**Bench replica of one patient's left ventricle and aorta**

**Who needs it and why**
- Cardiology research labs need a soft robotic heart replica that pumps like a given patient's, to reproduce aortic stenosis and rehearse catheter valve implants.
- 15 replicas a year, each from a different scan.

**The anatomy (given by the scan, outside sizes)**
- Ventricle 73 x 49 mm at its base and 115 mm long. Ascending aorta 45 mm.
- Annulus bore 24.4 mm.

**Performance**
- At least 45 mL a beat at 60 beats a minute, with diastolic arterial pressure above 65 mmHg.
- The ventricle's own wall must contract, since it is imaged.
- Aortic opening adjustable while running, from unrestricted to 0.8 cm². It must hold its setting.
- Peak pressure drop of at least 45 mmHg at the tightest setting.
- Liquid: water, up to 200 mmHg (27 kPa). Excess pressure must relieve itself.

**Must work with**
- Two 5 French (1.67 mm) pressure catheters, one in the ventricle and one in the ascending aorta.
- An endoscope of up to 6 mm.
- Clamp-on flow probes for 7/8 in and 1 in tube; the lab stocks hose of 5/8 in bore.
- Lab supplies, to use or not: mains power; a pressure controller (air, -10 to 90 kPa, 8 x 6 mm tube); a 40 mL syringe pump with Luer outlet and 24 V enable contact.

**Bench and handling**
- Indoor bench, 1.2 x 0.7 m, with 0.7 m headroom.
- Under 8 kg dry.
- One action stops all drives and unloads the ventricle.
- Drains completely enough to store; liquid containers open by hand for wiping.

**The maker**
- A medical prototype workshop with machining, sheet metal, plastics forming, sewing, several kinds of 3D printing, welding and painting, and outside suppliers for moulding, casting, extrusion and catalogue parts.

The designer's answer:

## What one beat asks for

The scanned ventricle holds about 190 mL inside a 1.3 mm wall. A stroke near 50 mL takes a quarter of that, sixty times a minute, against up to 27 kPa. The wall must move inward, and catheters must reach both the ventricle and the aorta. The root has a separate, slow task: close from a 24.4 mm bore (4.7 cm²) to 0.8 cm² and stay there while the pressure pulses.

## Squeezing a soft wall

| Option | At the brief's limits | Verdict |
|---|---|---|
| Piston pump beside the heart | Delivers 50 mL easily, but the ventricle swells when it should contract | Fails imaging |
| Cable wound round the ventricle | 27 kPa x 36.5 mm x 69 mm = 68 N, drawn in about 27 mm each beat | Rubs a 1.3 mm wall |
| Air pockets inside a fabric hoop | 90 kPa available against 27 kPa | Chosen |

Four pockets, one to each quarter, sit in a sleeve that stands 10 mm off the ventricle. The fabric does not stretch, so they swell inward. About its seam, a pocket's area has a first moment of 75 cm³. Air at 55 kPa gives 4.1 N·m; water at 27 kPa resists with 2.0 N·m.

The inner skins are dished at rest, so they first turn out and only then stretch. They are formed from 0.8 mm film, because deep drawing thins them to about 0.3 mm in places.

## Keeping the hoop closed

The hoop carries pocket pressure times half width: 0.1 MPa x 46.5 mm = 4.7 N/mm at the 100 kPa relief setting. Each panel laps 20 mm onto the next. The bond then sees 4.7 / 20 = 0.23 MPa, against about 1 MPa assumed for flexible adhesive. Two rows of lockstitch back it up.

Four arms under the seams hold the sleeve's shape. The taut fabric draws the two on the wide axis inward by about 11 mm. A fixed arm 4.5 mm thick, in resin of 2 GPa, would see 1.5 x 2000 x 4.5 x 11 / 69² = 31 MPa every beat, too much for a 50 MPa resin in fatigue. Those two therefore swing on 2 mm pins in the apex ring. The two on the narrow axis are one piece with the ring, and their curled tips keep the sleeve on.

## Narrowing the root without random folds

A strap alone would have to cut the bore's girth from 77 to 32 mm, and the spare wall would buckle anywhere. A rigid orifice cannot be adjusted while running and blocks an implant. Three cushions, 120° apart inside a fabric belt, put the folds in three set places.

They are filled with liquid, because air would give with every pulse. The syringe pump's lead screw holds the volume. At the 50 kPa relief setting the belt pulls 0.05 MPa x 26 mm x 26 mm = 34 N. Two pairs of hook-and-loop patches, 7.7 cm² together, hold about 75 N. A cushion's moment is 11 cm³ x 37 kPa = 0.4 N·m, against 0.3 N·m from water at 27 kPa.

## Holding diastolic pressure

Without an outlet valve the aorta would empty back into the ventricle. Two bought 19 mm two-leaflet valves give one-way flow: one in a housing before the inlet neck, one in a printed collar just upstream of the belt. The collar grips the cuff by 0.7 mm a side. For an implant trial this valve is drawn out through the elastic neck.

Beyond the aorta stand two clear chambers of 80 mm bore:

- **Arterial, 250 mm tall**, is shut over 0.9 L of air, which gives about 0.9 mL/mmHg.
- **Venous, 420 mm tall**, is open to the room. Filled to 50 mm under its lid, it stands 278 mm over the ventricle: 20 mmHg to refill it.

Two ball valves set the resistances. The loop folds back through an outlet block to fit the bench. The block also takes the endoscope and the aortic catheter.

## Relief and stop

A 20 kPa relief valve on the arterial chamber spills into the open one through a hose that rises 0.49 m. Once full, the hose adds 4.8 kPa, so the valve then opens at about 25 kPa. The controller must also vent the sleeve when the ventricle's catheter reads 220 mmHg, since a kinked line would cut the relief valve off. That is over the 200 mmHg allowed, so it must be set below 200 by as much as the pressure still climbs while the sleeve vents. A pinched line, at low air pressure first, must show that climb, and a beat at the tightest setting must not trip the vent.

The relief passes the whole flow only at 27 kPa (202 mmHg), and overshoot can take the arch to 202 + 40 = 242 mmHg (32 kPa). With a 1.3 mm wall the arch could balloon from about 29 kPa. Between the lap and the reducer its wall is therefore 2 mm, which lifts the limit to 29 x 2 / 1.3 = 45 kPa.

One latching mushroom valve shuts the air supply, vents the sleeve and opens the syringe pump's enable contact.

## Materials and processes for 15 different hearts

Injection moulds for each patient make no sense at this number. The anatomy and the arms are printed, the film skins are vacuum-formed, and the rest is cut, turned, milled or bought.

| Pieces | Material | Process and what it asks |
|---|---|---|
| Ventricle, aorta | Elastic resin, 50 Shore A | Resin printing; too large for our printer in one, so lapped 12 mm in the arch |
| Skeleton, swing arms | Tough resin | Resin printing, lying, so that layers run along the arms |
| Pocket and cushion skins | Polyether TPU film | Vacuum forming; the inner skins need drafted walls and 1.8 mm fold radii |
| Panels, rim band, belt | Coated fabric | Cut and shaped; its coat heat-seals to the film |
| Neck coupler | Acetal | Turning |
| Valve housing, cap | PVC | Turning; housing ports milled |
| Outlet block | PVC | Sawing, milling |
| Reducer, chamber barbs | Copolyester | Turning |
| Chambers, floors, lids, plug bosses | Acrylic | Tube cut and bored; discs and bosses turned; all but the lids cemented |
| Loop base, valve pad | Aluminium 6061-T6 | Laser cutting; base drilled and tapped |
| Valve bracket, manifold plate | Aluminium 5052-H32 | Laser cutting; bracket bent |
| Manifold, boss head | Aluminium 6061-T6 | Milling, anodising |
| Jaws; jaw barrel | Spring steel; stainless 303 | Laser and bend; turning |

Bought parts include the heart valves, ball valves, hose tails, clamps, glands, gauge, relief valves and retort stand.

## Tubes, hoses and leads

Seven latex tubes, 1.6 mm bore, run from the pockets to one manifold with separate air and liquid galleries. Thin tubes hardly pull on the sleeve, but they limit the beat rate: 13 mL in 0.4 s through a port's 1.2 mm bore already means 29 m/s.

Water lines have 15.9 mm bore over fittings bored 13 mm. Each catheter enters through an angled branch that points its way. Chambers and ball valves are screwed to a base plate, so a hand on a valve does not load the hoses. A stand carries the neck.

## Building and servicing it

1. Seat the outlet valve through the open arch.
2. Seal skins and ports to the panels, then sew the panels into a hoop.
3. Draw the flattened hoop over the two fixed arms; put in and pin the swing arms.
4. Slide the sleeve onto the ventricle, bond the aorta on and wrap the belt.
5. Fit the neck coupler, inlet valve and outflow line.
6. Build the chamber end on its base, join the heart and hang its neck.
7. Thread in the catheters, connect the manifold, fill and bleed.

The belt opens by hand. Three thumb nuts free each chamber lid.

## Check against the brief

| Target | Verdict |
|---|---|
| 45 mL at 60 beats a minute | To be tested; estimate 52 mL at 75 kPa |
| Diastolic above 65 mmHg | To be tested; estimate 76 mmHg in the arterial chamber |
| Scanned sizes | Met as drawn, to the millimetre: ventricle 73 x 49 mm and 114.5 mm long, aorta 45 mm, annulus bore 27 - 2 x 1.3 = 24.4 mm |
| Wall contracts | Met by layout; ultrasound cannot pass the air in the pockets, so the buyer must say how the wall is imaged |
| Opening from unrestricted to 0.8 cm², held | Open end missed while the outlet valve is in, since its ring leaves 2.3 cm² at most; tight end to be tested, estimate 0.55 cm² at the relief setting |
| 45 mmHg drop | Missed at 0.8 cm² on estimate: 55 mmHg comes only at 0.55 cm², where the cushions' relief valve opens, and the same flow then gives 55 x (0.55 / 0.8)² = 26 mmHg. 45 mmHg needs about 0.61 cm²; the buyer must say whether so tight a setting counts. If it does, belt and cushions must be worked out for a higher relief setting, since 0.61 cm² comes only about 3 kPa below the present one; if not, the pockets and their air lines must be worked out for about 1.3 times the peak flow at 0.8 cm² |
| 200 mmHg, self-relieving | Missed with a kinked line, or with overshoot on top of the relief, since the sleeve is vented only at 220 mmHg; otherwise to be tested, relief opens at about 24.8 kPa (186 mmHg) |
| Catheters, endoscope, probes | Met: 5 French glands, a 3 to 6.5 mm gland, 22.2 and 25.4 mm tubes |
| Bench and headroom | Met, without the lab's own instruments: about 1.08 x 0.55 m, 0.54 m to the top of the spill hose |
| Under 8 kg | Met on estimate: 6.2 kg budgeted, up to 6.9 kg with all fittings; to be weighed |
| One stop action | Met by layout; venting time to be tested |
| Drains for storage | Missed in place: the drain's axis is 14 mm above the chamber floors, and the aorta's line lies lower still; the rest must be tipped out. Drains are needed at the line's lowest point and in both chamber floors; the base and the heart's stand may have to rise together for them, since the line's hose runs only 9 mm above the bench |
| Containers open by hand | Met: three thumb nuts a lid |
| 15 a year, each different | Met: only scan-dependent pieces change |

Weak spots, of which I accept only the first and the cushions', since the brief asks for neither:

- Stroke falls quickly above 60 beats a minute.
- The bare dome swells under high pressure and takes up stroke. Its wall is 1.3 mm; the pressure at which it balloons must be worked out before any filling, and the wall thickened if that is too low.
- Water in the long aortic line can overshoot by up to 40 mmHg. Unless the lower vent setting proves to catch this, the relief valve must open earlier.
- The sewn seams' life in beats is unknown. The buyer must name one, and a bonded and sewn lap be pulsed for as long.
- The cushions cannot close the root fully.
- The outlet valve's 17 mm ring, 2.3 cm² at most, stays in the stream even when the root is fully open. A valve at least as wide inside as the 24.4 mm bore must replace it; whether it can pass the annulus on its way in, and whether the collar and the elastic neck can take it, has to be worked out.

The changes to the vent setting, the outlet valve and the drains are not in the model below yet. I release no replica for filling until the dome is known to withstand the pressure and, except to try the pinched line, the vent setting is changed, and none for delivery until the outlet valve and the drains are, and the other open points are settled.

design.py (build123d, millimetres) builds the pieces and their assembly, and ends with product, the parts list, where each made piece names the folder of its shop programs. Its other words: bodies: what moves as one, the first standing still; joins: how the copies of a body hold; joints: a tree, each at 0 in the pose drawn; stops: copies that meet at the end of a range; cables: drawn only; order: each copy with the way it comes from, and how far; show: about six seconds of the product at work; bends: pressed aside as the other moves; yearly: how many are made in a year; spec: the ratings, loads, sizes and flows of such a product; drives: what moves each axis. Part 1 of 3:

FILE: design.py
"""Soft robotic replica of a left ventricle and aorta, in its mock circulation."""
import functools
import math
from bisect import bisect
from itertools import accumulate

from build123d import *


def sin(angle):
    return math.sin(math.radians(angle))


def cos(angle):
    return math.cos(math.radians(angle))


def line_frame(origin, yaw, rise=0):
    """A frame whose z runs along a line of that heading and slope, with y upward."""
    return Plane(origin, x_dir=(-sin(yaw), cos(yaw), 0), z_dir=(cos(yaw) * cos(rise), sin(yaw) * cos(rise), sin(rise)))


def spot(frame, x=0, y=0, z=0):
    return frame.from_local_coords(Vector(x, y, z))


# ---- Shell
WALL = 1.3
BOND = 0.05  # bond line
HEART = Plane(line_frame((-130, 38, 109), -60).location * Rot(0, 0, -10))  # middle of the sleeve's rim; z from apex to base
APEX_ROWS = [(-84, 0.8, 0.6), (-83.3, 4.5, 3.6), (-81.3, 8.7, 7), (-78, 12.5, 10)]  # z, half width, half height
DOME_ROWS = [(8, 36, 24.5), (15, 33.5, 23), (21.5, 28.5, 20), (26.5, 21, 15), (29.5, 11, 8), (30.5, 0.8, 0.6)]
NECK = line_frame((-80, 9, 132), -33, 6)  # mouth of the inlet neck
NECK_BORE, NECK_LENGTH = 20, 22
NECK_D = NECK_BORE + 2 * WALL
NECK_FLARE = [((11, 19, 23), (0.35, 0.35, 0.9), 26), ((8, 12, 14), (0.25, 0.4, 0.9), 33), ((4, 3, 3), (0, 0.1, 1), 38)]  # centre, way, diameter
ROOT = line_frame((-145, -9, 84), -93, -34)  # middle of the aortic belt
TRACT_D, ROOT_START, ROOT_D, ROOT_END, ROOT_FLARE = 33, -19, 36, 14, 40
WAIST_D, WAIST_HALF = 27, 8  # under the belt; its bore is a 24.4 annulus
SEAT_AT, SEAT_GRIP, SEAT_LIP, SEAT_SHOULDER = -19, 0.7, 1.8, 2.5  # the outlet valve's seat in the outflow tract; it is stretched over the cuff further than a beat swells it
TRACT_FLARE = [((-19, -11, 13), (-0.3, -0.5, 0.8), 34), ((-11, -2, 3), (-0.1, -0.1, 1), 36)]
OUTLET = line_frame((-53, -14, 20), -4)  # end of the wrap on the aorta
ARCH_ROWS = [((-145, -26, 72), 43), ((-140, -34, 61), 45), ((-131, -37, 47), 44), ((-119, -34, 35), 41), ((-104, -26, 27), 36), ((-89, -17, 22), 31)]
# The shell is larger than the printer's room, so its halves are lapped in the arch, beyond what the pockets fold, and cured together with their own resin
JOINT_ROW, JOINT_LAP = 1, 12
SINUS_WALL = 2.1  # square to the axis, where the root flares steeply
ARCH_WALLS = {-1: SINUS_WALL, 0: SINUS_WALL, JOINT_ROW: 2.7, JOINT_ROW + 1: 2.5}  # at those rows of the arch, lap included
AORTA_WALL = 2  # from the lap to the reducer, so that the arch doesn't balloon below 45 kPa
VENTRICLE = Location(HEART.origin, (93, 40, 18))  # the ventricle's own axes are those of the printer's room
OUTLET_D, OUTLET_START, OUTLET_END, WRAP_STRETCH = 28.6, -22, -7, 0.3

# ---- Ventricle sleeve
SLEEVE_ROWS = [(0, 46.5, 34.5), (-36, 41, 31.5), (-72, 26.5, 23)]  # inside of the fabric
SLEEVE_OFFSET = 10
FABRIC = 0.3
FILM = 0.3
FACE_FILM, CUSP_FILM = 0.5, 0.6  # the folded inner skins, on average: formed from 0.8 sheet, so that their thinnest spots keep 0.3
LAYER, FACE_LAYER = 0.37, 0.58  # from skin to skin, square to the long axis
PANEL_DEPTH = 69
ARM_WIDTH, ARM_THICK, ARM_TAPER = 9, 3.5, 2.5
ARM_ANGLES = range(0, 360, 90)
PANEL_LAP, LAP_LIFT = 20, FABRIC + BOND  # each panel is bonded and sewn onto the next, so that the fabric is a closed hoop round the arms
SEAM_ROWS, SEAM_THREAD = (6, 8.5), 0.25  # lockstitch in Tex 45 bonded polyester, this far from the covered edge and clear of the pockets
FINGER_D, FINGERS = 4.4, [(90, 28.5, 9), (270, 25.5, 15.6)]  # heading, and the tip's reach and height
RING_FOOT, RING_LIP, RING_BAND = (-81, 19, 16), 3, 2  # apex ring
# The taut fabric draws the two arms on the wide axis inward at every beat. They are pinned in the ring, and follow it by 9 degrees until they lean on the ventricle:
# so no arm carries more than 7 MPa at 75 kPa, or 8 at 90 kPa, and that along its layers.
SWING_AT, SWING_EYE, SWING_BELLY, SWING_TIP, SWING_PLAY = (23.5, 0, -72), 3.2, 2, 2, 0.3
SWING_PIN_D, SWING_PIN_LENGTH = 2, 20
RIM_LAP, RIM_FLARE = 3, 2
POCKET_TOP, POCKET_BOTTOM, POCKET_MARGIN = -3, -67, ARM_WIDTH / 2 + 0.6
POCKET_SEAM, POCKET_RAMP, POCKET_DRAFTED, POCKET_FOOT = 3, 5.5, 8, 5  # one wall runs further, for draft; the ridge is wider at the foot, over the port
FOLD_R = 1.8
CROWN_RAMP, CROWN_DEPTH, CROWN_LAP = 7, 8.5, 1  # a pocket at rest has its crown dished, from this far out on its ridge
SNUG = 0.1  # the pockets at rest press this far into the wall
POCKET_DEPTH = SLEEVE_OFFSET - LAYER - FACE_LAYER + SNUG
POCKET_WAY = 52  # from the sleeve's wide axis to the way that a pocket's middle faces
PORT_LEVEL, PORT_D = -52, 3
FLANGE_D, FLANGE_THICK, FLANGE_BEND, STEM_LENGTH, STEM_BORE = 9, 0.8, 30, 8, 1.2  # 57 mm2 of heat seal inside the film
BEAD_D, BEAD_HEIGHT = 6, 1.2
TIE_D, TIE_LEVELS = 0.6, (-8, -62)  # threads that tie the panels round each arm
# The crowns turn out and the swing arms close before the film stretches. At 40 beats a minute the pockets drive out about 53 mL at 55 kPa and 67 mL at 90 kPa; at 75 kPa the thinnest film carries 3.4 MPa.
POCKET_SWING, POCKET_SET = 22, 18

# ---- Aortic sleeve
BELT_R, BELT_WIDTH = 26, 30
CROSSING, CROSSING_HALF = 62, 14  # where the tongue passes the slit, and from there to where each end leaves the circle
TONGUE_WIDTH, TONGUE_SHOULDER, TONGUE_BEND_R, TONGUE_FLAT, TONGUE_END = 15, 2, 12, 0.5, -83
FLAP_LENGTH, SLIT_WIDTH, SLIT_LENGTH = 22, 3, TONGUE_WIDTH + 1
PATCH, PATCH_ARC, PATCH_STARTS, HOOK_WIDTH = 1.1, 54, (-12, -82), 21  # two pairs, 7.7 cm2, hold 75 N; the belt pulls 34 N at most, at the 50 kPa relief
STITCH, STITCH_AT = 4, 10
EYE_LENGTH, EYE_WIDTH = 7, 4  # in the tongue, for the port between the patches
SLIT_AT = BELT_R * sin(CROSSING_HALF) / cos(CROSSING_HALF)
TONGUE_R = BELT_R + FABRIC + 2 * PATCH
TONGUE_STRAIGHT = math.sqrt((TONGUE_R - TONGUE_BEND_R) ** 2 + TONGUE_FLAT**2 - (BELT_R - TONGUE_BEND_R) ** 2)
TONGUE_BEND = math.degrees(math.atan2(TONGUE_STRAIGHT, BELT_R - TONGUE_BEND_R) + math.atan2(TONGUE_FLAT, TONGUE_R - TONGUE_BEND_R))
CUSP_ANGLES = [CROSSING + 60 + 120 * k for k in range(3)]
CUSP_SPAN, CUSP_LENGTH, CUSP_SEAM, CUSP_SIDE_RAMP, CUSP_END_RAMP = 92, BELT_WIDTH, 2, 7, 4.6
CUSP_CROWN_DEPTH, CUSP_CROWN_RAMP, CUSP_CROWN_SIDE = 7.5, 5.5, 3  # the dished crown, its run at the ends, and how far from the side seams it begins
CUSP_PORT, CUSP_WAYS = 22, (1, 1, -1)  # a port lies this far off its pocket's middle, over the ridge
CUSP_PORT_ANGLES = [angle + way * CUSP_PORT for angle, way in zip(CUSP_ANGLES, CUSP_WAYS)]
CUSP_R = BELT_R - FILM - CUSP_FILM
CUSP_DEPTH = CUSP_R - WAIST_D / 2 + SNUG
CUSP_HALF = CUSP_R * sin(CUSP_SPAN / 2) - CUSP_SEAM * cos(CUSP_SPAN / 2)  # from a pocket's middle to its side seam
# A lobe has 54 of film on its 26 between the seams, and unfolds to 21 deep. The three hold 16 mL at rest, and leave a three-pointed opening of 1.1 cm2 at 29 mL, 0.8 at 30.5 mL and 37 kPa,
# and 0.55 at the 50 kPa relief; there the thinnest film carries 2 MPa.
CUSP_SWING, CUSP_SET = 45, 22

# ---- Lines
TUBE_BORE, RETURN_D, OUTFLOW_D = 15.9, 25.4, 22.2  # 5/8 in bore; 1 in and 7/8 in outside
BORE = 13  # through every fitting
BARB_CREST, BARB_TIP, BARB_PITCH, BARB_BACK, BARB_ROOT = 16.9, 15, 6, 1, 0.8  # for 5/8 in hose
SHORT_BARB, LONG_BARB = 17, 27
NOSE_LENGTH, NOSE_GRIP, NOSE_BEAD_AT, NOSE_BEAD, COLLAR = 21, 0.2, -10.5, 0.3, 2  # the bead lies behind the clamp
LINK_LEG, LINK_FALL = 26, -4
HOUSING = line_frame(spot(NECK, z=LINK_LEG) + line_frame((0, 0, 0), -33, LINK_FALL).z_dir * LINK_LEG, -33, LINK_FALL)
HOUSING_D, HOUSING_BORE, HOUSING_LENGTH = 29, 19, 32
HOUSING_THREAD, HOUSING_PITCH, HOUSING_SPIGOT = 25, 1, 9
ORING_BORE, ORING_CORD, ORING_ROOT, ORING_SEAT, ORING_ROOM = 23, 1.5, 23.4, 25.8, 2.4  # squeezed 20%
CAP_LENGTH, CAP_WAIST = 12, 24
HOUSING_CONE = (13, 17.5)  # the bore widens late, and leaves a thick wall for the ports
BLEED_AT, BLEED_HEADING, BLEED_FLAT, SPOT_FACE, SMALL_THREAD = 13, 120, 14, 8, 5
BRANCH_AT, BRANCH_R, BRANCH_HEADING, BRANCH_ANGLE = 10, 11.4, 40, 35  # the catheter's Y-branch, on the far side, aimed at the neck
BRANCH_D, BRANCH_DEPTH, BRANCH_TAPPED = 4.2, 12, 6.5
SEAL_FROM, SEAL_TO, SEAL_R, SEAL_LIFT = -22, 27, 8, 10
PEAK_AT, PEAK_R, PEAK_HEIGHT = -15, 2.5, 9
BINDING_AT, BINDING_D = -2, 0.9
MITRAL_BORE, MITRAL_D, MITRAL_HEIGHT, CUFF_D, CUFF_HEIGHT = 17, 18.8, 7, 22.8, 3  # 19 mm two-leaflet prosthesis, its cuff as the cap pinches it
LEAFLET, LEAFLET_PIVOT, LEAFLET_SWING = 0.8, 2, 85
MITRAL_AT = HOUSING_LENGTH - HOUSING_SPIGOT - CUFF_HEIGHT / 2
REDUCER_NECK, REDUCER_NECK_D = 7, 21
COUPLER = line_frame((116.5, -65, 20), -25)
COUPLER_D, COUPLER_LENGTH = 21, 18
CLAMP_WIDTH, CLAMP_BAND, CLAMP_SLOTS, CLAMP_SLOT_PITCH = 8, 0.6, 24, 12  # 5/16 in band
CLAMP_SQUEEZE, CLAMP_AT = 0.12, 5  # share of the wall; from a barb's shoulder

# ---- Ball valves and their tails
VENOUS = line_frame((126, -124, 118), -32)  # the face toward the heart
VALVE_LENGTH, VALVE_WIDTH, VALVE_HEIGHT, VALVE_AXIS, VALVE_CORNER = 50, 38, 42, 20, 7
BONNET_D, BONNET_HEIGHT, BALL_D, STEM_D = 36, 9, 22, 8
HANDLE_LENGTH, HANDLE_WIDTH, HANDLE_HEIGHT, HANDLE_HUB = 62, 13, 17, 22
VALVE_HOLES, VALVE_TAPPED = (32, 22), 10  # four M5 in its underside
PIPE_D, PIPE_PITCH, PIPE_LENGTH, PIPE_DEPTH, PIPE_RELIEF = 20.955, 1.814, 12, 15, 3  # G1/2
PIPE_DRILL, PIPE_DRILLED, PIPE_TAPPED = 19, 20, 17  # a made socket: the tap goes 2.75 pitches past the stud's tip, and the drill 1.65 past the tap
WASHER_D, WASHER_BORE, WASHER, WASHER_ROOM = 23.9, 18.5, 1.5, 1.2  # DIN 3869, in a tail's shoulder
TAIL_D, TAIL_WAIST, TAIL_CONE = 28, 20, 9
VENOUS_YAW = math.degrees(math.atan2(VENOUS.z_dir.Y, VENOUS.z_dir.X))
CROSS_YAW = VENOUS_YAW + 90

# ---- Base of the loop's far end, with the venous valve's bracket
LOOP = Plane(spot(VENOUS, y=-VENOUS.origin.Z, z=VALVE_LENGTH / 2), x_dir=VENOUS.z_dir)  # on the bench under the venous valve
RUBBER_FOOT_D, RUBBER_FOOT, LOOP_THICK, LOOP_CORNER = 20, 5, 6, 8
LOOP_TOP = RUBBER_FOOT + LOOP_THICK
LOOP_NEAR, LOOP_MARGIN, NOTCH_MARGIN = 12, 65, 35  # its edge toward the heart; the others from the chambers' axes
SCREW_HOLE = 5.5
BRACKET_THICK, BRACKET_R, BRACKET_WIDTH = 3, 4, 56
BRACKET_TIP, BRACKET_WEB, BRACKET_TOE, BRACKET_HOLES = 9, 33, 64, [(54, -20), (54, 20)]
VALVE_PAD = 6

# ---- Compliance chambers, beyond the valves
# The arterial one is shut over a cushion of air, which a hand bulb sets by the gauge: 0.9 L of it give 0.9 mL/mmHg, and stand the water 45 above the ports' axes.
# The venous one is the reservoir and is open to the room: 68 mL/mmHg. Filled to 50 under its lid, it stands 20 mmHg over the ventricle, and has room for all that the other can spill.
CHAMBER_D, CHAMBER_WALL = 90, 5
ARTERIAL_HEIGHT, VENOUS_HEIGHT = CHAMBER_HEIGHTS = 250, 420
FLOOR_D, FLOOR_THICK, FLOOR_SPIGOT = 100, 6, 6
LID_D, LID_THICK, LID_SPIGOT, LID_PORT_R = 124, 9, 6, 24
RECESS_D, RECESS, RECESS_LEAD, LID_PLAY = 84.2, 6.2, 0.8, 0.3
LID_RING_BORE, LID_RING_CORD, LID_RING_ROOT, LID_RING_ROOM = 79, 3, 79.4, 4.2  # squeezed 20%, in a groove that it fills to 70%
TIE_ROD_R, TIE_ROD_EXTRA, TIE_ROD_FOOT, TIE_ROD_START = 53, 40, 1, 30
CHAMBER_FOOT = LOOP_TOP + FLOOR_THICK
LOW_PORT, HIGH_PORT = LOOP_TOP + VALVE_PAD + VALVE_AXIS, VENOUS.origin.Z
PORT_HOLE, PORT_SPIGOT, PORT_COLLAR_D, PORT_COLLAR = 20, 7, 26, 9
PORT_REACH = CHAMBER_D / 2 + PORT_COLLAR
FEED_LENGTH, CROSS_LENGTH = 120, 55
FILL_THREAD, FILL_PITCH, FILL_LENGTH = 12, 1.5, 12
GAUGE_D, GAUGE_DEPTH, GAUGE_AXIS, GAUGE_TICKS, GAUGE_SWEEP = 40, 22, 32, 16, 270  # a tick every 20 mmHg
PROBE_LENGTH, PROBE_WIDTH, PROBE_HEIGHT = 28, 44, 40  # flow probes
CHAMBER_X = VALVE_LENGTH / 2 + TAIL_CONE + FEED_LENGTH + PORT_REACH
CHAMBER_Y = 2 * (PORT_REACH + CROSS_LENGTH + TAIL_CONE) + VALVE_LENGTH
CROSS = line_frame(spot(LOOP, CHAMBER_X, CHAMBER_Y / 2, LOW_PORT), CROSS_YAW)  # middle of the arterial valve

# ---- Outlet block: it turns the aorta's line toward the arterial chamber, and lets endoscope and catheter in
BLOCK_WIDTH, BLOCK_BACK, BLOCK_FRONT, BLOCK_SCREWS = 50, -25, 35, [(-12, -18), (12, -18)]
BLOCK_BORE, BLOCK_FLOOR = 16, -8
BLOCK_BRANCH_ANGLE, BLOCK_BRANCH_AIM, BLOCK_BRANCH_REACH, BLOCK_BRANCH_DEPTH = 30, -14, 40, 30  # the catheter's Y-branch, aimed into the bore of the line's tail
BLOCK_BOTTOM = LOOP_TOP - LOW_PORT
BLOCK_TOP = BLOCK_BOTTOM + BLOCK_WIDTH
BLOCK_X = CHAMBER_X - PORT_REACH - CROSS_LENGTH - TAIL_CONE - BLOCK_FRONT
BLOCK = line_frame(spot(LOOP, BLOCK_X, CHAMBER_Y, LOW_PORT), VENOUS_YAW)
ARTERIAL = line_frame(spot(BLOCK, -BLOCK_WIDTH / 2 - TAIL_CONE), CROSS_YAW)  # end of the aorta's line
ARTERIAL_RUN = 62  # straight length of tube before the block, for the probe
SCOPE_D, SCOPE_GRIP, SCOPE_GLAND, BLANK_LENGTH = 6, 0.05, 20, 24

# ---- Stand
BASE_LENGTH, BASE_WIDTH, BASE_THICK, BASE_YAW, FOOT_D, FOOT_HEIGHT, FOOT_INSET = 150, 100, 15, 48, 10, 3, 10
ROD_D, ROD_LENGTH, ROD_INSET = 8, 250, 30
ROD_PITCH, ROD_STUD, ROD_THREADED = 1.25, 14, 20  # M8 into the base, locked by a thin nut
JAW_AT, JAW_WIDTH, JAW_THICK, JAW_DROP, JAW_WRAP, JAW_LIP, JAW_EYE = -16, 8, 2, 42, 60, 2.5, 14
JAW_SQUEEZE = 0.25  # each jaw springs on the neck with about 14 N
BARREL_D, SPINDLE_D, SPINDLE_LENGTH = 14, 5, 60
BOSS_OFFSET, BOSS_REACH, BOSS_HEIGHT, BOSS_WALL = 8, 42, 24, 7

# ---- Manifold for the seven pocket tubes
PLATE_THICK, PLATE_FROM, PLATE_TO, PLATE_WIDTH, PLATE_INSET = 3, -65, 125, 100, 12  # its feet stand 38 or more from the stop button's axis
MANIFOLD = Location((-355, 55, RUBBER_FOOT + PLATE_THICK), (0, 0, 90))
MANIFOLD_LENGTH, MANIFOLD_WIDTH, MANIFOLD_HEIGHT = 100, 30, 20
MOUTH_BREAK = 0.15  # a sealed port's chamfer, beyond its thread
MANIFOLD_SCREWS, MANIFOLD_TAPPED = [(-44, 10), (44, -10)], 9
STOP_AT, STOP_SCREWS = 19, (-10, 10)
GALLERY_D, GALLERY_LEVEL = 8.8, 10
INLET_D, INLET_PITCH, INLET_DEPTH, INLET_LENGTH = 9.728, 0.907, 9, 6  # G1/8
AIR_PORTS, LIQUID_PORTS = [5, 15, 25, 35], [-35, -25, -15]
RELIEFS_AT = [10, -25]  # air, liquid
SUPPLY_D, SUPPLY_SOCKET, STOP_LENGTH = 8, 17, 50  # the stop valve's push-in inlet, for ISO 14743 tube 8 x 6
AIR_RELIEF_BORE = 5  # it passes all that this tube can bring
GALLERY_OVERRUN, STUD_LENGTH = 4, 4


# ---------------------------------------------------------------- shell
def sleeve_axes(z, inset=0):
    """Half width and half height of the sleeve at z: a parabola through its three rows."""
    shares = [math.prod((z - o[0]) / (r[0] - o[0]) for o in SLEEVE_ROWS if o is not r) for r in SLEEVE_ROWS]
    return tuple(sum(s * r[k] for s, r in zip(shares, SLEEVE_ROWS)) - inset for k in (1, 2))


def oval_body(rows, ruled=False):
    """A solid along z through rows (z, half width, half height)."""
    return Solid.make_loft([Wire([Edge.make_ellipse(a, b, Plane.XY.offset(z))]) for z, a, b in rows], ruled)


def sleeve_body(inset, bottom, top, taper=0, belly=0):
    """The sleeve's shape, inset at the rim, by taper more at the apex ring, and by belly more between them."""
    levels = [bottom + (top - bottom) * k / 6 for k in range(7)]
    return oval_body([(z, *sleeve_axes(z, inset - (taper + 4 * belly * (1 + z / PANEL_DEPTH)) * z / PANEL_DEPTH)) for z in levels])


def ventricle_rows(wall):
    """The ventricle from apex to dome, wall inside its outer face."""
    rows = APEX_ROWS + [(z, *sleeve_axes(z, SLEEVE_OFFSET)) for z in range(-72, 1, 8)] + DOME_ROWS
    inner = []
    for k, (z, a, b) in enumerate(rows):
        low, high = rows[max(k - 1, 0)], rows[min(k + 1, len(rows) - 1)]
        way = Vector(high[0] - low[0], (high[1] + high[2] - low[1] - low[2]) / 2).normalized()
        inner.append((z + wall * way.Y, a - wall * way.X, b - wall * way.X))
    return inner


def vessel(sections, wall, across):
    """A solid through round sections (centre, way, diameter), wall inside them."""
    wires = []
    for centre, way, d in sections:
        way = Vector(way).normalized()
        across = (across - way * across.dot(way)).normalized()
        wires.append(Wire([Edge.make_circle(d / 2 - wall, Plane(centre, x_dir=across, z_dir=way))]))
    return Solid.make_loft(wires)


def arch_sections():
    centres = [spot(ROOT, z=ROOT_END), *(Vector(c) for c, _ in ARCH_ROWS), spot(OUTLET, z=OUTLET_START)]
    legs = [(far - near).normalized() for near, far in zip(centres, centres[1:])]
    rows = [(centres[k + 1], legs[k] + legs[k + 1] * (1 if k else 0.1), d) for k, (_, d) in enumerate(ARCH_ROWS)]  # the first leans less, to clear the root inside the bend
    return [(centres[0], ROOT.z_dir, ROOT_D), *rows, (centres[-1], OUTLET.z_dir, OUTLET_D)]


def arch(wall, thicker={}):
    """From the root to the outlet, wall inside its outer face, or as much as thicker gives for a row."""
    return vessel([(centre, way, d - 2 * thicker.get(k, wall)) for k, (centre, way, d) in enumerate(arch_sections(), -1)], 0, ROOT.x_dir)


JOINT = Plane(arch_sections()[JOINT_ROW + 1][0], z_dir=arch_sections()[JOINT_ROW + 1][1])


def root_body(wall):
    """The annulus, between the outflow tract and the arch."""
    tract, waist, root, half = TRACT_D / 2 - wall, WAIST_D / 2 - wall, ROOT_D / 2 - wall * SINUS_WALL / WALL, WAIST_HALF + wall / 2
    with BuildPart() as body:
        with BuildSketch(Plane(ROOT.origin, x_dir=ROOT.x_dir, z_dir=-ROOT.y_dir)):
            with BuildLine():
                Polyline((root, ROOT_END), (0, ROOT_END), (0, ROOT_START), (tract, ROOT_START))
                Spline((tract, ROOT_START), (waist, -half), tangents=[(0, 1), (0, 1)])
                Line((waist, -half), (waist, half))
                Spline((waist, half), (root, ROOT_END), tangents=[(0, 1), (sin(ROOT_FLARE), cos(ROOT_FLARE))])
            make_face()
        revolve(axis=Axis(ROOT.origin, ROOT.z_dir))
    return body.part


def valve_seat():
    """A collar round the root's axis. Its groove grips the outlet valve's cuff between a shoulder toward the ventricle and a lip with a lead-in."""
    groove, lip, low, high = CUFF_D / 2 - SEAT_GRIP, CUFF_D / 2 - SEAT_LIP, SEAT_AT - CUFF_HEIGHT / 2, SEAT_AT + CUFF_HEIGHT / 2
    bore, wall, foot = MITRAL_D / 2 + 0.2, TRACT_D / 2 + WALL, low - SEAT_SHOULDER
    inside = [(bore, foot), (bore, low), (groove, low), (groove, high), (lip, high), (lip, high + 0.5), (CUFF_D / 2, high + 3.5), (lip + 4, high + 5)]
    return turned([(wall, foot), (wall, high + 4)], inside)


@functools.cache
def make_ventricle():
    """With its inlet neck, the outlet valve's seat, the root and the start of the arch."""
    neck, root = (Plane(HEART.location.inverse() * f.location) for f in (NECK, ROOT))
    outside = [arch(0).split(JOINT, Keep.BOTTOM), arch(WALL + BOND).split(JOINT.offset(-1), Keep.TOP).split(JOINT.offset(JOINT_LAP), Keep.BOTTOM)]
    inside = [arch(WALL, ARCH_WALLS).split(JOINT.offset(JOINT_LAP + 1), Keep.BOTTOM)]
    bodies = []
    for wall, onward in ((0, outside), (WALL, inside)):
        with BuildPart() as body:
            add(oval_body(ventricle_rows(wall)))
            for frame, start, d, flare in ((neck, -NECK_LENGTH, NECK_D, NECK_FLARE), (root, ROOT_START, TRACT_D, TRACT_FLARE)):
                add(vessel([(spot(frame, z=start), frame.z_dir, d), *flare], wall, frame.x_dir))
            with BuildSketch(neck.offset(-NECK_LENGTH)):
                Circle(NECK_D / 2 - wall)
            extrude(amount=NECK_LENGTH + wall)
            for part in (root_body(wall), *onward):
                add(HEART.location.inverse() * part)
            if wall:
                add(root.location * valve_seat(), mode=Mode.SUBTRACT)
        bodies.append(VENTRICLE.inverse() * HEART.location * body.part)
    with BuildPart() as ventricle:
        add(bodies[0])
        add(bodies[1], mode=Mode.SUBTRACT)
    return ventricle.part


@functools.cache
def make_aorta():
    """Its origin is the outlet's, and it lies as in the rig."""
    bodies = []
    outside = [arch(0).split(JOINT, Keep.TOP)]
    lap = arch(WALL).split(JOINT.offset(-WALL), Keep.TOP).split(JOINT.offset(JOINT_LAP + BOND), Keep.BOTTOM)  # room for the ventricle's end
    inside = [arch(AORTA_WALL).split(JOINT, Keep.TOP), lap]
    for wall, parts in ((0, outside), (WALL, inside)):
        with BuildPart() as body:
            for part in parts:
                add(part)
            with BuildSketch(OUTLET.offset(OUTLET_START)):
                Circle(OUTLET_D / 2 - wall)
            extrude(amount=OUTLET_END - OUTLET_START + wall)
        bodies.append(Pos(-OUTLET.origin) * body.part)
    with BuildPart() as aorta:
        add(bodies[0])
        add(bodies[1], mode=Mode.SUBTRACT)
    return aorta.part


# ---------------------------------------------------------------- ventricle sleeve
def pocket_frame(angle):
    """In the sleeve: z points out through a pocket, y toward the rim."""
    return Plane((0, 0, 0), x_dir=(-sin(angle), cos(angle), 0), z_dir=(cos(angle), sin(angle), 0))


def ramp(at, run, rise):
    """The share of its rise that a wall has reached at that distance from its foot; it is rounded at foot and top."""
    slope = math.atan2(rise - 2 * FOLD_R, run) + math.asin(2 * FOLD_R / math.hypot(run, rise - 2 * FOLD_R))
    near = max(min(at, run - at), 0)
    knee = min(near, FOLD_R * math.sin(slope))
    share = (FOLD_R - math.sqrt(FOLD_R**2 - knee**2) + (near - knee) * math.tan(slope)) / rise
    return share if at < run / 2 else 1 - share


def sleeve_point(share, z, inset):
    """A point of the first quarter, share of the way from one edge of its pocket to the other."""
    a, b = sleeve_axes(z)
    first, last = math.asin(POCKET_MARGIN / b), math.acos(POCKET_MARGIN / a)
    turn = first + share * (last - first)
    return Vector((a - inset) * math.cos(turn), (b - inset) * math.sin(turn), z)


def back_point(share, z):
    return sleeve_point(share, z, LAYER)


def face_point(share, z):
    """The inner skin: a flat seam all round, within it a ridge that reaches the ventricle, and within that the dished crown."""
    width = 2 * (sleeve_point(0, z, SLEEVE_OFFSET / 2) - sleeve_point(0.5, z, SLEEVE_OFFSET / 2)).length
    top, foot = POCKET_TOP - POCKET_SEAM - z, z - POCKET_BOTTOM - POCKET_SEAM
    walls = [(share * width - POCKET_SEAM, POCKET_RAMP), ((1 - share) * width - POCKET_SEAM, POCKET_DRAFTED), (top, POCKET_RAMP), (foot, POCKET_RAMP)]
    point = sleeve_point(share, z, LAYER + FACE_LAYER + POCKET_DEPTH * math.prod(ramp(at, run, POCKET_DEPTH) for at, run in walls))
    x_near, x_far = (sleeve_point(part, z, SLEEVE_OFFSET).X for part in ((POCKET_SEAM + POCKET_RAMP) / width, 1 - (POCKET_SEAM + POCKET_DRAFTED) / width))
    ridges = (x_near - point.X, point.X - x_far + CROWN_LAP, top - POCKET_RAMP + CROWN_LAP, foot - POCKET_RAMP - POCKET_FOOT + CROWN_LAP)
    return point + Vector(0, CROWN_DEPTH * math.prod(ramp(at, CROWN_RAMP, CROWN_DEPTH) for at in ridges), 0)


def steps(first, last, count):
    return [first + (last - first) * k / count for k in range(count + 1)]


def spaced(point, first, last, count):
    """Values from first to last that lie evenly along the curve point(value)."""
    fine = steps(first, last, 8 * count)
    points = [point(value) for value in fine]
    run = [0, *accumulate((b - a).length for a, b in zip(points, points[1:]))]
    inner = [(bisect(run, length) - 1, length) for length in steps(0, run[-1], count)[1:-1]]
    return [first, *(fine[k] + (fine[k + 1] - fine[k]) * (length - run[k]) / (run[k + 1] - run[k]) for k, length in inner), last]


def skin(rows, front, within):
    """A smooth face within that distance of rows of points, which looks toward front."""
    face = Face.make_surface_from_array_of_points(rows, tol=within, min_deg=3, max_deg=3)
    return face if face.normal_at(0.5, 0.5).dot(Vector(front)) > 0 else -face


def back_rows(beyond=1, count=12):
    """Points of a skin, to some way beyond its edges."""
    return [[back_point(share, z) for share in steps(-0.04 * beyond, 1 + 0.04 * beyond, count)] for z in steps(POCKET_BOTTOM - beyond, POCKET_TOP + beyond, count)]


def face_rows(beyond=1, count=80):
    levels = spaced(lambda z: face_point(0.5, z), POCKET_BOTTOM - beyond, POCKET_TOP + beyond, count)
    return [[face_point(share, z) for share in steps(-0.04 * beyond, 1 + 0.04 * beyond, count)] for z in levels]


def port_frame():
    """On the fabric's outside, in the first quarter, with z pointing out."""
    at = sleeve_point(0.5, PORT_LEVEL, 0)
    across = sleeve_point(0.51, PORT_LEVEL, 0) - sleeve_point(0.49, PORT_LEVEL, 0)
    way = across.cross(sleeve_point(0.5, PORT_LEVEL + 0.5, 0) - at).normalized()
    return Plane(at + way * FABRIC, x_dir=across, z_dir=way)


def left_port_frame():
    right = port_frame()
    return Plane(*(Vector(-v.X, v.Y, v.Z) for v in (right.origin, right.x_dir, right.z_dir)))


def pocket_skin(rows, within, film):
    """Film over the first quarter, trimmed beside the two arms, so that it tapers toward the apex."""
    with BuildPart() as sheet:
        thicken(skin(rows, (1, 1, 0), within), amount=film)
        with Locations((POCKET_MARGIN, POCKET_MARGIN, POCKET_BOTTOM)):
            Box(*SLEEVE_ROWS[0][1:], POCKET_TOP - POCKET_BOTTOM, align=Align.MIN, mode=Mode.INTERSECT)
    return sheet.part


def other_hand(piece):
    with BuildPart() as mirrored:
        mirror(piece, Plane.YZ)
    return mirrored.part


@functools.cache
def make_pocket_back_right():
    with BuildPart() as back:
        add(pocket_skin(back_rows(), 0.01, FILM))
        with Locations(port_frame()):
            Cylinder(PORT_D / 2, 4, mode=Mode.SUBTRACT)
    return back.part


@functools.cache
def make_pocket_face_right():
    return pocket_skin(face_rows(), 0.05, FACE_FILM)


def seam_plane(angle, along=0):
    """Parallel to the arm at that heading, so far anticlockwise from the side at which its seam begins; z points on across the seam."""
    return Plane((0, 0, 0), z_dir=polar(1, angle + 90)).offset(along - ARM_WIDTH / 2)


def panel_last(angle, cover, beyond):
    """The shape under the panel that begins at that heading, with cover laid on it. It steps up at the next arm, onto the next panel."""
    with BuildPart() as last:
        add(sleeve_body(-cover - LAP_LIFT, -PANEL_DEPTH - beyond, beyond))
        split(bisect_by=seam_plane(angle + 90, -BOND - cover))
        add(sleeve_body(-cover, -PANEL_DEPTH - beyond, beyond))
    return last.part


def lapped_panel(angle, port):
    """200-denier coated fabric. One edge covers the arm at that heading, and the other laps on the next panel."""
    outside, inside = panel_last(angle, FABRIC, 0), panel_last(angle, 0, 1)
    with BuildPart() as cloth:
        add(outside)
        add(inside, mode=Mode.SUBTRACT)
        split(bisect_by=seam_plane(angle))
        split(bisect_by=seam_plane(angle + 90, PANEL_LAP), keep=Keep.BOTTOM)
        with Locations(port):
            Cylinder(PORT_D / 2, 4, mode=Mode.SUBTRACT)
    return cloth.part


@functools.cache
def make_panel_right():
    return lapped_panel(ARM_ANGLES[0], port_frame())


def make_pocket_back_left():
    return other_hand(make_pocket_back_right())


def make_pocket_face_left():
    return other_hand(make_pocket_face_right())


@functools.cache
def make_panel_left():
    return lapped_panel(ARM_ANGLES[1], left_port_frame())


def rim_rows(inset):
    return [(z, *sleeve_axes(min(z, 0), inset - FABRIC - flare)) for z, flare in ((-RIM_LAP, 0), (0, 0), (RIM_FLARE, RIM_FLARE))]


def rim_last(rows, cover=0):
    """The shape through those rows, raised over the four laps and for cover on each side of them."""
    margin = LAP_LIFT + cover
    with BuildPart() as last:
        with BuildSketch():
            with PolarLocations(0, len(ARM_ANGLES)):
                with Locations((0, (PANEL_LAP - ARM_WIDTH) / 2)):
                    Rectangle(60, PANEL_LAP + 2 * margin, align=(Align.MIN, Align.CENTER))
        extrude(amount=PANEL_DEPTH, both=True)
        add(oval_body([(z, a + LAP_LIFT, b + LAP_LIFT) for z, a, b in rows], ruled=True), mode=Mode.INTERSECT)
        add(oval_body(rows, ruled=True))
    return last.part


def make_rim_band():
    """The white binding round the hoop's rim."""
    thick = FABRIC + 0.1
    outside, inside = rim_last(rim_rows(-thick), thick), rim_last(rim_rows(0))
    with BuildPart() as band:
        add(outside)
        add(inside, mode=Mode.SUBTRACT)
    return band.part


def arm_pair(angle, bottom, belly=0):
    """Two opposite flat arms, which lie inside the hoop, under its seams."""
    with BuildPart() as arms:
        add(sleeve_body(BOND, bottom, 0))
        add(sleeve_body(ARM_THICK, bottom - 1, 1, ARM_TAPER, belly), mode=Mode.SUBTRACT)
        Box(120, ARM_WIDTH, 4 * PANEL_DEPTH, rotation=(0, 0, angle), mode=Mode.INTERSECT)
    return arms.part


@functools.cache
def make_skeleton():
    """A ring round the apex with two forks, and the two arms on the narrow axis, whose tips curl over the ventricle's shoulder and keep the sleeve on."""
    foot, foot_a, foot_b = RING_FOOT
    seat, seat_a, seat_b = APEX_ROWS[-1]
    ledge, (pin_x, _, pin_z) = -PANEL_DEPTH - 0.1, SWING_AT
    band, arms = sleeve_axes(ledge, -RING_BAND), arm_pair(90, ledge - RING_BAND)
    with BuildPart() as skeleton:
        add(oval_body([(foot, foot_a, foot_b), (ledge - 2 * RING_BAND, *band), (ledge - RING_BAND, *band), (ledge, *sleeve_axes(ledge, -FABRIC))], ruled=True))
        add(oval_body([(foot + RING_LIP, seat_a + 1.5, seat_b + 1.5), (ledge, *sleeve_axes(ledge, ARM_THICK + ARM_TAPER + 0.5))], ruled=True), mode=Mode.SUBTRACT)
        with BuildSketch(Plane.XY.offset(seat)):
            Ellipse(seat_a, seat_b)
        extrude(amount=-RING_LIP, mode=Mode.SUBTRACT)
        with Locations((0, 0, pin_z - SWING_EYE - SWING_PLAY)):
            Box(120, ARM_WIDTH + 2 * SWING_PLAY, 20, align=(Align.CENTER, Align.CENTER, Align.MIN), mode=Mode.SUBTRACT)
        with Locations((pin_x, 0, pin_z), (-pin_x, 0, pin_z)):
            Cylinder(SWING_PIN_D / 2 + BOND, 60, rotation=(90, 0, 0), mode=Mode.SUBTRACT)
        add(arms)
        start = sleeve_axes(0, FINGER_D / 2 + 0.5)[1]
        for angle, reach, height in FINGERS:
            with BuildLine(Plane((0, 0, 0), x_dir=polar(1, angle), z_dir=polar(1, angle - 90))) as path:
                TangentArc((start, -4), (reach, height), tangent=(0, 1))
            with BuildSketch(Plane(path.line @ 0, z_dir=(0, 0, 1))):
                Circle(FINGER_D / 2)
            sweep(path=path.line)
            with Locations(path.line @ 1):
                Sphere(FINGER_D / 2 + 0.3)
    return skeleton.part


@functools.cache
def make_swing_arm():
    """An arm on the wide axis, with an eye at its foot and a round tip that doesn't chafe the ventricle."""
    arms = arm_pair(0, SWING_AT[2], SWING_BELLY)
    with BuildPart() as arm:
        add(arms)
        split(bisect_by=Plane.YZ)
        with Locations((sleeve_axes(0, FINGER_D / 2 + 0.5)[0], 0, SWING_TIP)):
            Cylinder(FINGER_D / 2, SWING_TIP + 4, align=(Align.CENTER, Align.CENTER, Align.MAX))
            Sphere(FINGER_D / 2 + 0.3)
        with Locations(Plane(SWING_AT, z_dir=(0, 1, 0))):
            Cylinder(SWING_EYE, ARM_WIDTH)
            Hole((SWING_PIN_D + SWING_PLAY) / 2)
    return arm.part


def make_swing_pin():
    """ISO 2338."""
    r = SWING_PIN_D / 2
    return turned([(r - 0.2, 0), (r, 0.2), (r, SWING_PIN_LENGTH - 0.2), (r - 0.2, SWING_PIN_LENGTH)])


def make_pocket_barb():
    """Weld-in port for 1/16 in bore; z = 0 is the fabric's outside. Its soft flange lies inside the film, and two grooves keep the inner skin from shutting it."""
    top, shank = -FABRIC - FILM, PORT_D / 2 - BOND
    with BuildPart() as barb:
        with BuildSketch(Plane.XZ):
            with Locations((0, top - FLANGE_BEND)):
                Circle(FLANGE_BEND)
                Circle(FLANGE_BEND - FLANGE_THICK, mode=Mode.SUBTRACT)
        extrude(amount=FLANGE_D, both=True)
        Cylinder(FLANGE_D / 2, FLANGE_D, mode=Mode.INTERSECT)
        add(turned([(shank, top - FLANGE_THICK / 2), (shank, 3), (0.95, 3), (0.95, STEM_LENGTH - 2.5), (1.2, STEM_LENGTH - 2.5), (0.8, STEM_LENGTH)]))
        with Locations((0, 0, top - FLANGE_THICK)):
            with PolarLocations(0, 2, 45, 180):
                Box(FLANGE_D + 1, 0.8, FLANGE_THICK / 2, mode=Mode.SUBTRACT)
        Hole(STEM_BORE / 2)
    return barb.part


def make_port_bead():
    """Flexible adhesive round a port's stem, which keeps the tube's pull off the film."""
    with BuildPart() as bead:
        with BuildSketch(Plane.XZ):
            with BuildLine():
                Polyline((PORT_D / 2, BEAD_HEIGHT), (PORT_D / 2, 0), (BEAD_D / 2, 0))
                TangentArc((PORT_D / 2, BEAD_HEIGHT), (BEAD_D / 2, 0), tangent=(1, 0))
            make_face()
        revolve()
    return bead.part


# ---------------------------------------------------------------- aortic sleeve
def polar(r, angle):
    return Vector(r * cos(angle), r * sin(angle))


def curved_strip(r, thickness, first, last, centre=Vector()):
    """Part of a ring, from angle first to last."""
    with BuildSketch() as strip:
        with BuildLine():
            arcs = [CenterArc(centre, r + t, first, last - first) for t in (0, thickness)]
            Line(arcs[0] @ 0, arcs[1] @ 0)
            Line(arcs[0] @ 1, arcs[1] @ 1)
        make_face()
    return strip.sketch


def tangent_frame(angle):
    """On the belt's inside at that angle: x runs anticlockwise, y along the aorta, z out."""
    return pocket_frame(angle).offset(BELT_R)


def belt_line(t):
    """The belt's face t above its inside: (from the tongue's shoulder round to the flap's end, from that shoulder to the tongue's end)."""
    flap, tongue = CROSSING - CROSSING_HALF, CROSSING + CROSSING_HALF
    knee, r = tongue - TONGUE_BEND, BELT_R + t
    shoulder = polar(r, tongue) + polar(TONGUE_SHOULDER, tongue - 90)
    wrap = [Line(shoulder, polar(r, tongue)), ThreePointArc(polar(r, tongue), polar(r, CROSSING + 180), polar(r, flap)), Line(polar(r, flap), polar(r, flap) + polar(FLAP_LENGTH, flap + 90))]
    bend = CenterArc(polar(TONGUE_R - TONGUE_BEND_R, knee) + polar(TONGUE_FLAT, knee + 90), TONGUE_BEND_R + t, tongue, -TONGUE_BEND)
    return wrap, [Line(shoulder, bend @ 0), bend, Line(bend @ 1, polar(TONGUE_R + t, knee)), CenterArc((0, 0), TONGUE_R + t, knee, TONGUE_END - knee)]


@functools.cache
def make_belt():
    """200-denier coated fabric, with a slit flap at one end and a tongue at the other."""
    wrap, tongue = (Face(Wire([*(e.edge() for e in inner + outer), Edge.make_line(inner[0] @ 0, outer[0] @ 0), Edge.make_line(inner[-1] @ 1, outer[-1] @ 1)])) for inner, outer in zip(belt_line(0), belt_line(FABRIC)))
    with BuildPart() as belt:
        extrude(wrap, amount=BELT_WIDTH / 2, both=True)
        with Locations(tangent_frame(CROSSING - CROSSING_HALF)):
            with Locations((SLIT_AT, 0, FABRIC / 2)):
                Box(SLIT_WIDTH, SLIT_LENGTH, FABRIC + 0.1, mode=Mode.SUBTRACT)
        extrude(tongue, amount=TONGUE_WIDTH / 2, both=True)
        with Locations(*(tangent_frame(a) for a in CUSP_PORT_ANGLES)):
            Cylinder(PORT_D / 2, 2, mode=Mode.SUBTRACT)
        with Locations(pocket_frame(CUSP_PORT_ANGLES[-1]).offset(TONGUE_R)):
            Box(EYE_LENGTH, EYE_WIDTH, 2, mode=Mode.SUBTRACT)
    return belt.part


def make_hook_patch():
    with BuildPart() as patch:
        extrude(curved_strip(BELT_R + FABRIC, PATCH, 0, PATCH_ARC), amount=HOOK_WIDTH, dir=(0, 0, 1))
    return patch.part


def make_loop_patch():
    with BuildPart() as patch:
        extrude(curved_strip(TONGUE_R - PATCH, PATCH, 0, PATCH_ARC), amount=TONGUE_WIDTH, dir=(0, 0, 1))
    return patch.part


def cusp_back_point(x, along):
    return Vector(x, along, math.sqrt((BELT_R - FILM) ** 2 - x**2))


def cusp_face_point(x, along):
    """The inner skin of an aortic pocket: a seam all round, a ridge that reaches the root, and the dished crown."""
    belt, root = math.sqrt(CUSP_R**2 - x**2), CUSP_R - CUSP_DEPTH - x**2 / WAIST_D
    side, end = CUSP_HALF - abs(x), CUSP_LENGTH / 2 - CUSP_SEAM - abs(along)
    pillow = ramp(side, CUSP_SIDE_RAMP, CUSP_DEPTH) * ramp(end, CUSP_END_RAMP, CUSP_DEPTH)
    crown = ramp(side - CUSP_CROWN_SIDE, CUSP_SIDE_RAMP, CUSP_CROWN_DEPTH) * ramp(end - CUSP_END_RAMP, CUSP_CROWN_RAMP, CUSP_CROWN_DEPTH)
    return Vector(x, along, belt - (belt - root) * pillow + CUSP_CROWN_DEPTH * crown)


def cusp_rows(point, count, beyond=1):
    half, end = CUSP_R * sin(CUSP_SPAN / 2) + beyond, CUSP_LENGTH / 2 + beyond
    across = spaced(lambda x: point(x, 0), -half, half, count)
    return [[point(x, along) for x in across] for along in spaced(lambda along: point(0, along), -end, end, count)]


def cusp_skin(rows, within, film):
    with BuildPart() as sheet:
        thicken(skin(rows, (0, 0, 1), within), amount=film)
        Box(2 * CUSP_R * sin(CUSP_SPAN / 2), CUSP_LENGTH, 4 * BELT_R, mode=Mode.INTERSECT)
    return sheet.part


@functools.cache
def make_cusp_back():
    with BuildPart() as back:
        add(cusp_skin(cusp_rows(cusp_back_point, 12), 0.01, FILM))
        Cylinder(PORT_D / 2, 4 * BELT_R, rotation=(0, CUSP_PORT, 0), mode=Mode.SUBTRACT)
    return back.part


@functools.cache
def make_cusp_face():
    return cusp_skin(cusp_rows(cusp_face_point, 80), 0.05, CUSP_FILM)


# ---------------------------------------------------------------- turned fittings: profiles are (radius, z), with z rising
def barb_profile(shoulder, length, way=1):
    """A hose barb that points from its shoulder along way, with two ridges."""
    stem, crest = TUBE_BORE / 2, BARB_CREST / 2
    ridge = length - BARB_PITCH + BARB_BACK
    points = [(stem + BARB_ROOT, 0), (stem, BARB_ROOT), (stem, ridge - BARB_PITCH - BARB_BACK), (crest, ridge - BARB_PITCH), (stem, ridge - BARB_BACK), (crest, ridge), (BARB_TIP / 2, length)]
    return [(r, shoulder + way * z) for r, z in points][::way]


def pipe_profile(shoulder):
    """A G1/2 male thread that points down from its shoulder, with the relief that keeps its seal."""
    r, tip = PIPE_D / 2, shoulder - PIPE_LENGTH
    return [(r - 1.3, tip), (r, tip + 1.3), (r, shoulder - PIPE_RELIEF), (WASHER_BORE / 2, shoulder - PIPE_RELIEF), (WASHER_BORE / 2, shoulder + WASHER_ROOM)]


def spigot_profile(shoulder, length, d, way=-1):
    """A plain spigot with a lead-in."""
    return [(r, shoulder + way * z) for r, z in ((d / 2, 0), (d / 2, length - 0.8), (d / 2 - 0.5, length))][::way]


def straight_bore(outside):
    return [(BORE / 2, outside[0][1]), (BORE / 2, outside[-1][1])]


def turned(outside, inside=None):
    inside = inside or [(0, outside[0][1]), (0, outside[-1][1])]
    with BuildPart() as piece:
        with BuildSketch(Plane.XZ):
            Polygon(*outside, *inside[::-1], align=None)
        revolve()
    return piece.part


def neck_coupler_profile():
    r = NECK_BORE / 2 + NOSE_GRIP
    *tip, root = spigot_profile(0, NOSE_LENGTH, 2 * r)
    outside = [*tip, (r, NOSE_BEAD_AT - 3), (r + NOSE_BEAD, NOSE_BEAD_AT), (r, NOSE_BEAD_AT + 0.6), root, (RETURN_D / 2, 0), (RETURN_D / 2, COLLAR), *barb_profile(COLLAR, SHORT_BARB)]
    return outside, [(NECK_BORE / 2 - 2, -NOSE_LENGTH), (BORE / 2, -NOSE_LENGTH + 8), (BORE / 2, COLLAR + SHORT_BARB)]

def valve_mouth():
    """The seats of the inlet valve's cuff and of the cap's thread and O-ring."""
    seat, floor, mouth = HOUSING_LENGTH - HOUSING_SPIGOT - CUFF_HEIGHT, HOUSING_LENGTH - HOUSING_SPIGOT, HOUSING_LENGTH - ORING_ROOM
    return [(HOUSING_BORE / 2, seat), (CUFF_D / 2 + 0.1, seat), (CUFF_D / 2 + 0.1, floor - 2), (HOUSING_THREAD / 2, floor - 2),
            (HOUSING_THREAD / 2, mouth), (ORING_SEAT / 2, mouth), (ORING_SEAT / 2, HOUSING_LENGTH - 0.4), (ORING_SEAT / 2 + 0.3, HOUSING_LENGTH)]


def valve_housing_profile():
    outside = [*barb_profile(0, SHORT_BARB, -1), (RETURN_D / 2, 0), (HOUSING_D / 2, 5), (HOUSING_D / 2, HOUSING_LENGTH)]
    return outside, [(BORE / 2, -SHORT_BARB), (BORE / 2, HOUSING_CONE[0]), (HOUSING_BORE / 2, HOUSING_CONE[1]), *valve_mouth()]


def valve_cap_profile():
    r, thread = HOUSING_D / 2, HOUSING_THREAD / 2
    outside = [(thread - 0.7, -HOUSING_SPIGOT), (thread, -HOUSING_SPIGOT + 0.7), (thread, -ORING_ROOM), (ORING_ROOT / 2, -ORING_ROOM), (ORING_ROOT / 2, 0), (r, 0), (r, 3), (CAP_WAIST / 2, 8), (CAP_WAIST / 2, CAP_LENGTH), *barb_profile(CAP_LENGTH, LONG_BARB)]
    return outside, [(HOUSING_BORE / 2, -HOUSING_SPIGOT), (HOUSING_BORE / 2, 0), (BORE / 2, 8), (BORE / 2, CAP_LENGTH + LONG_BARB)]


def reducer_profile():
    seat = OUTLET_D - 2 * WALL - 2 * BOND
    outside = [*spigot_profile(OUTLET_END, OUTLET_END - OUTLET_START - 1, seat), (OUTLET_D / 2, OUTLET_END), (OUTLET_D / 2, OUTLET_END + 1), (REDUCER_NECK_D / 2, 0), (REDUCER_NECK_D / 2, REDUCER_NECK), *barb_profile(REDUCER_NECK, LONG_BARB)]
    return outside, [(seat / 2 - 2, outside[0][1]), (BORE / 2, -2), (BORE / 2, REDUCER_NECK + LONG_BARB)]


def chamber_barb_profile():
    outside = [*port_profile(), *barb_profile(PORT_COLLAR, SHORT_BARB)]
    return outside, straight_bore(outside)


def port_profile():
    """What is cemented in a chamber's hole, up to the face of its collar."""
    return [*spigot_profile(0, PORT_SPIGOT, PORT_HOLE - 2 * BOND), (PORT_COLLAR_D / 2, 0), (PORT_COLLAR_D / 2, PORT_COLLAR)]


def make_neck_coupler():
    return turned(*neck_coupler_profile())


BLEED_PORT = Plane(pocket_frame(BLEED_HEADING).offset(BLEED_FLAT).location * Pos(0, BLEED_AT, 0))
BRANCH_PORT = Plane(pocket_frame(BRANCH_HEADING).offset(BRANCH_R).location * Pos(0, BRANCH_AT, 0) * Rot(BRANCH_ANGLE - 90, 0, 0))
BLEED_STUD = BLEED_FLAT - BORE / 2
BLEED_DEPTH = BLEED_STUD + 2


def make_valve_housing():
    with BuildPart() as housing:
        add(turned(*valve_housing_profile()))
        with Locations(BLEED_PORT, BRANCH_PORT):
            Cylinder(SPOT_FACE / 2, HOUSING_D / 2, align=(Align.CENTER, Align.CENTER, Align.MIN), mode=Mode.SUBTRACT)
        with Locations(BLEED_PORT):
            Hole(SMALL_THREAD / 2, BLEED_DEPTH)
        with Locations(BRANCH_PORT):
            Hole(SMALL_THREAD / 2, BRANCH_TAPPED)
            Hole(BRANCH_D / 2, BRANCH_DEPTH)
    return housing.part


def make_valve_cap():
    return turned(*valve_cap_profile())


# In the outlet block, with z pointing out: the aorta's line, the endoscope's port in line with it, the way on to the chamber, and the catheter's branch on a bevel.
BLOCK_PORTS = [*(Plane((way * BLOCK_WIDTH / 2, 0, 0), z_dir=(way, 0, 0)) for way in (-1, 1)), Plane.XY.offset(BLOCK_FRONT),
               Plane((BLOCK_BRANCH_AIM, 0, 0), z_dir=polar(1, BLOCK_BRANCH_ANGLE)).offset(BLOCK_BRANCH_REACH)]


def make_outlet_block():
    line, scope, onward, catheter = BLOCK_PORTS
    with BuildPart() as block:
        with Locations((0, BLOCK_BOTTOM, BLOCK_BACK)):
            Box(BLOCK_WIDTH, BLOCK_WIDTH, BLOCK_FRONT - BLOCK_BACK, align=(Align.CENTER, Align.MIN, Align.MIN))
        split(bisect_by=catheter, keep=Keep.BOTTOM)
        with Locations(line, onward):
            CounterBoreHole(PIPE_DRILL / 2, PIPE_D / 2, PIPE_TAPPED, PIPE_DRILLED)
        with Locations(onward):
            Hole(BLOCK_BORE / 2, BLOCK_FRONT - BLOCK_FLOOR)
        with Locations(line):
            Hole(BORE / 2, BLOCK_WIDTH / 2)
        with Locations(scope):
            Hole(FILL_THREAD / 2, BLOCK_WIDTH / 2)
        with Locations(catheter):
            Hole(SMALL_THREAD / 2, BRANCH_TAPPED)
            Hole(BRANCH_D / 2, BLOCK_BRANCH_DEPTH)
        with Locations(*(Plane((x, BLOCK_TOP, z), z_dir=(0, 1, 0)) for x, z in BLOCK_SCREWS)):
            Hole(SCREW_HOLE / 2)
    return block.part


def make_reducer():
    return turned(*reducer_profile())


def make_line_coupler():
    half = COUPLER_LENGTH / 2
    outside = [*barb_profile(-half, LONG_BARB, -1), (COUPLER_D / 2, -half), (COUPLER_D / 2, half), *barb_profile(half, LONG_BARB)]
    return turned(outside, straight_bore(outside))


def make_valve_tail():
    shoulder = [(WASHER_D / 2, WASHER_ROOM), (WASHER_D / 2, 0), (TAIL_D / 2, 0), (TAIL_D / 2, 1), (TAIL_WAIST / 2, TAIL_CONE)]
    outside = [*pipe_profile(0), *shoulder, *barb_profile(TAIL_CONE, SHORT_BARB)]
    return turned(outside, straight_bore(outside))


def make_chamber_barb():
    return turned(*chamber_barb_profile())


def make_plug_boss():
    """It gives the drain, and the relief valve, a long thread and a flat face to seal on."""
    return turned(port_profile(), [(FILL_THREAD / 2, -PORT_SPIGOT), (FILL_THREAD / 2, PORT_COLLAR)])


# ---------------------------------------------------------------- bought parts of the loop
def hose_path(start, first, end, last):
    """From the origin of frame start to that of frame end, straight for first and last; built in the frame start."""
    end = Plane(start.location.inverse() * end.location)
    with BuildLine() as path:
        Line((0, 0, 0), (0, 0, first))
        Spline((0, 0, first), spot(end, z=-last), tangents=[(0, 0, 1), end.z_dir])
        Line(spot(end, z=-last), end.origin)
    return path.wire()


def hose(start, first, end, last, d):
    """Soft tube along that path."""
    path = hose_path(start, first, end, last)
    with BuildPart() as tube:
        with BuildSketch():
            Circle(d / 2)
            Circle(TUBE_BORE / 2, mode=Mode.SUBTRACT)
        sweep(path=path)
    return tube.part


LINK = NECK.offset(COLLAR)
CAP = HOUSING.offset(HOUSING_LENGTH)
RETURN = CAP.offset(CAP_LENGTH)
FEED = VENOUS.offset(VALVE_LENGTH + TAIL_CONE)
OUTFLOW = OUTLET.offset(REDUCER_NECK)
ONWARD = COUPLER.offset(COUPLER_LENGTH / 2)
RETURN_WAY = (RETURN, LONG_BARB, VENOUS.offset(-TAIL_CONE), SHORT_BARB)
OUTFLOW_WAY = (OUTFLOW, LONG_BARB, COUPLER.offset(-COUPLER_LENGTH / 2), LONG_BARB)
ARTERIAL_WAY = (ONWARD, LONG_BARB + 5, ARTERIAL, ARTERIAL_RUN)


def make_link_tube():
    return hose(LINK, SHORT_BARB, HOUSING, SHORT_BARB, RETURN_D)


def make_return_tube():
    return hose(*RETURN_WAY, RETURN_D)


def make_outflow_tube():
    return hose(*OUTFLOW_WAY, OUTFLOW_D)


def make_arterial_tube():
    return hose(*ARTERIAL_WAY, OUTFLOW_D)


def straight_hose(d, length):
    return turned([(d / 2, 0), (d / 2, length)], [(TUBE_BORE / 2, 0), (TUBE_BORE / 2, length)])


def make_feed_tube():
    return straight_hose(RETURN_D, FEED_LENGTH)


def make_cross_tube():
    return straight_hose(OUTFLOW_D, CROSS_LENGTH)


def make_outlet_wrap():
    """Self-fusing tape over the bonded end of the aorta."""
    r, neck = OUTLET_D / 2 - WRAP_STRETCH, REDUCER_NECK_D / 2
    with BuildPart() as wrap:
        with BuildSketch(Plane.XZ):
            with BuildLine():
                Polyline((r + 0.7, OUTLET_START), (r, OUTLET_START), (r, OUTLET_END + 1), (neck, 0), (neck + 1, 0))
                Spline((neck + 1, 0), (r + 1.1, OUTLET_END + 2), (r + 1.9, OUTLET_END - 7), (r + 0.7, OUTLET_START))
            make_face()
        revolve()
    return wrap.part


def make_link_binding():
    """Dark twine, drawn tight round the link tube behind the housing's barb."""
    with BuildPart() as binding:
        Torus((RETURN_D + BINDING_D) / 2 - SNUG, BINDING_D / 2)
    return binding.part
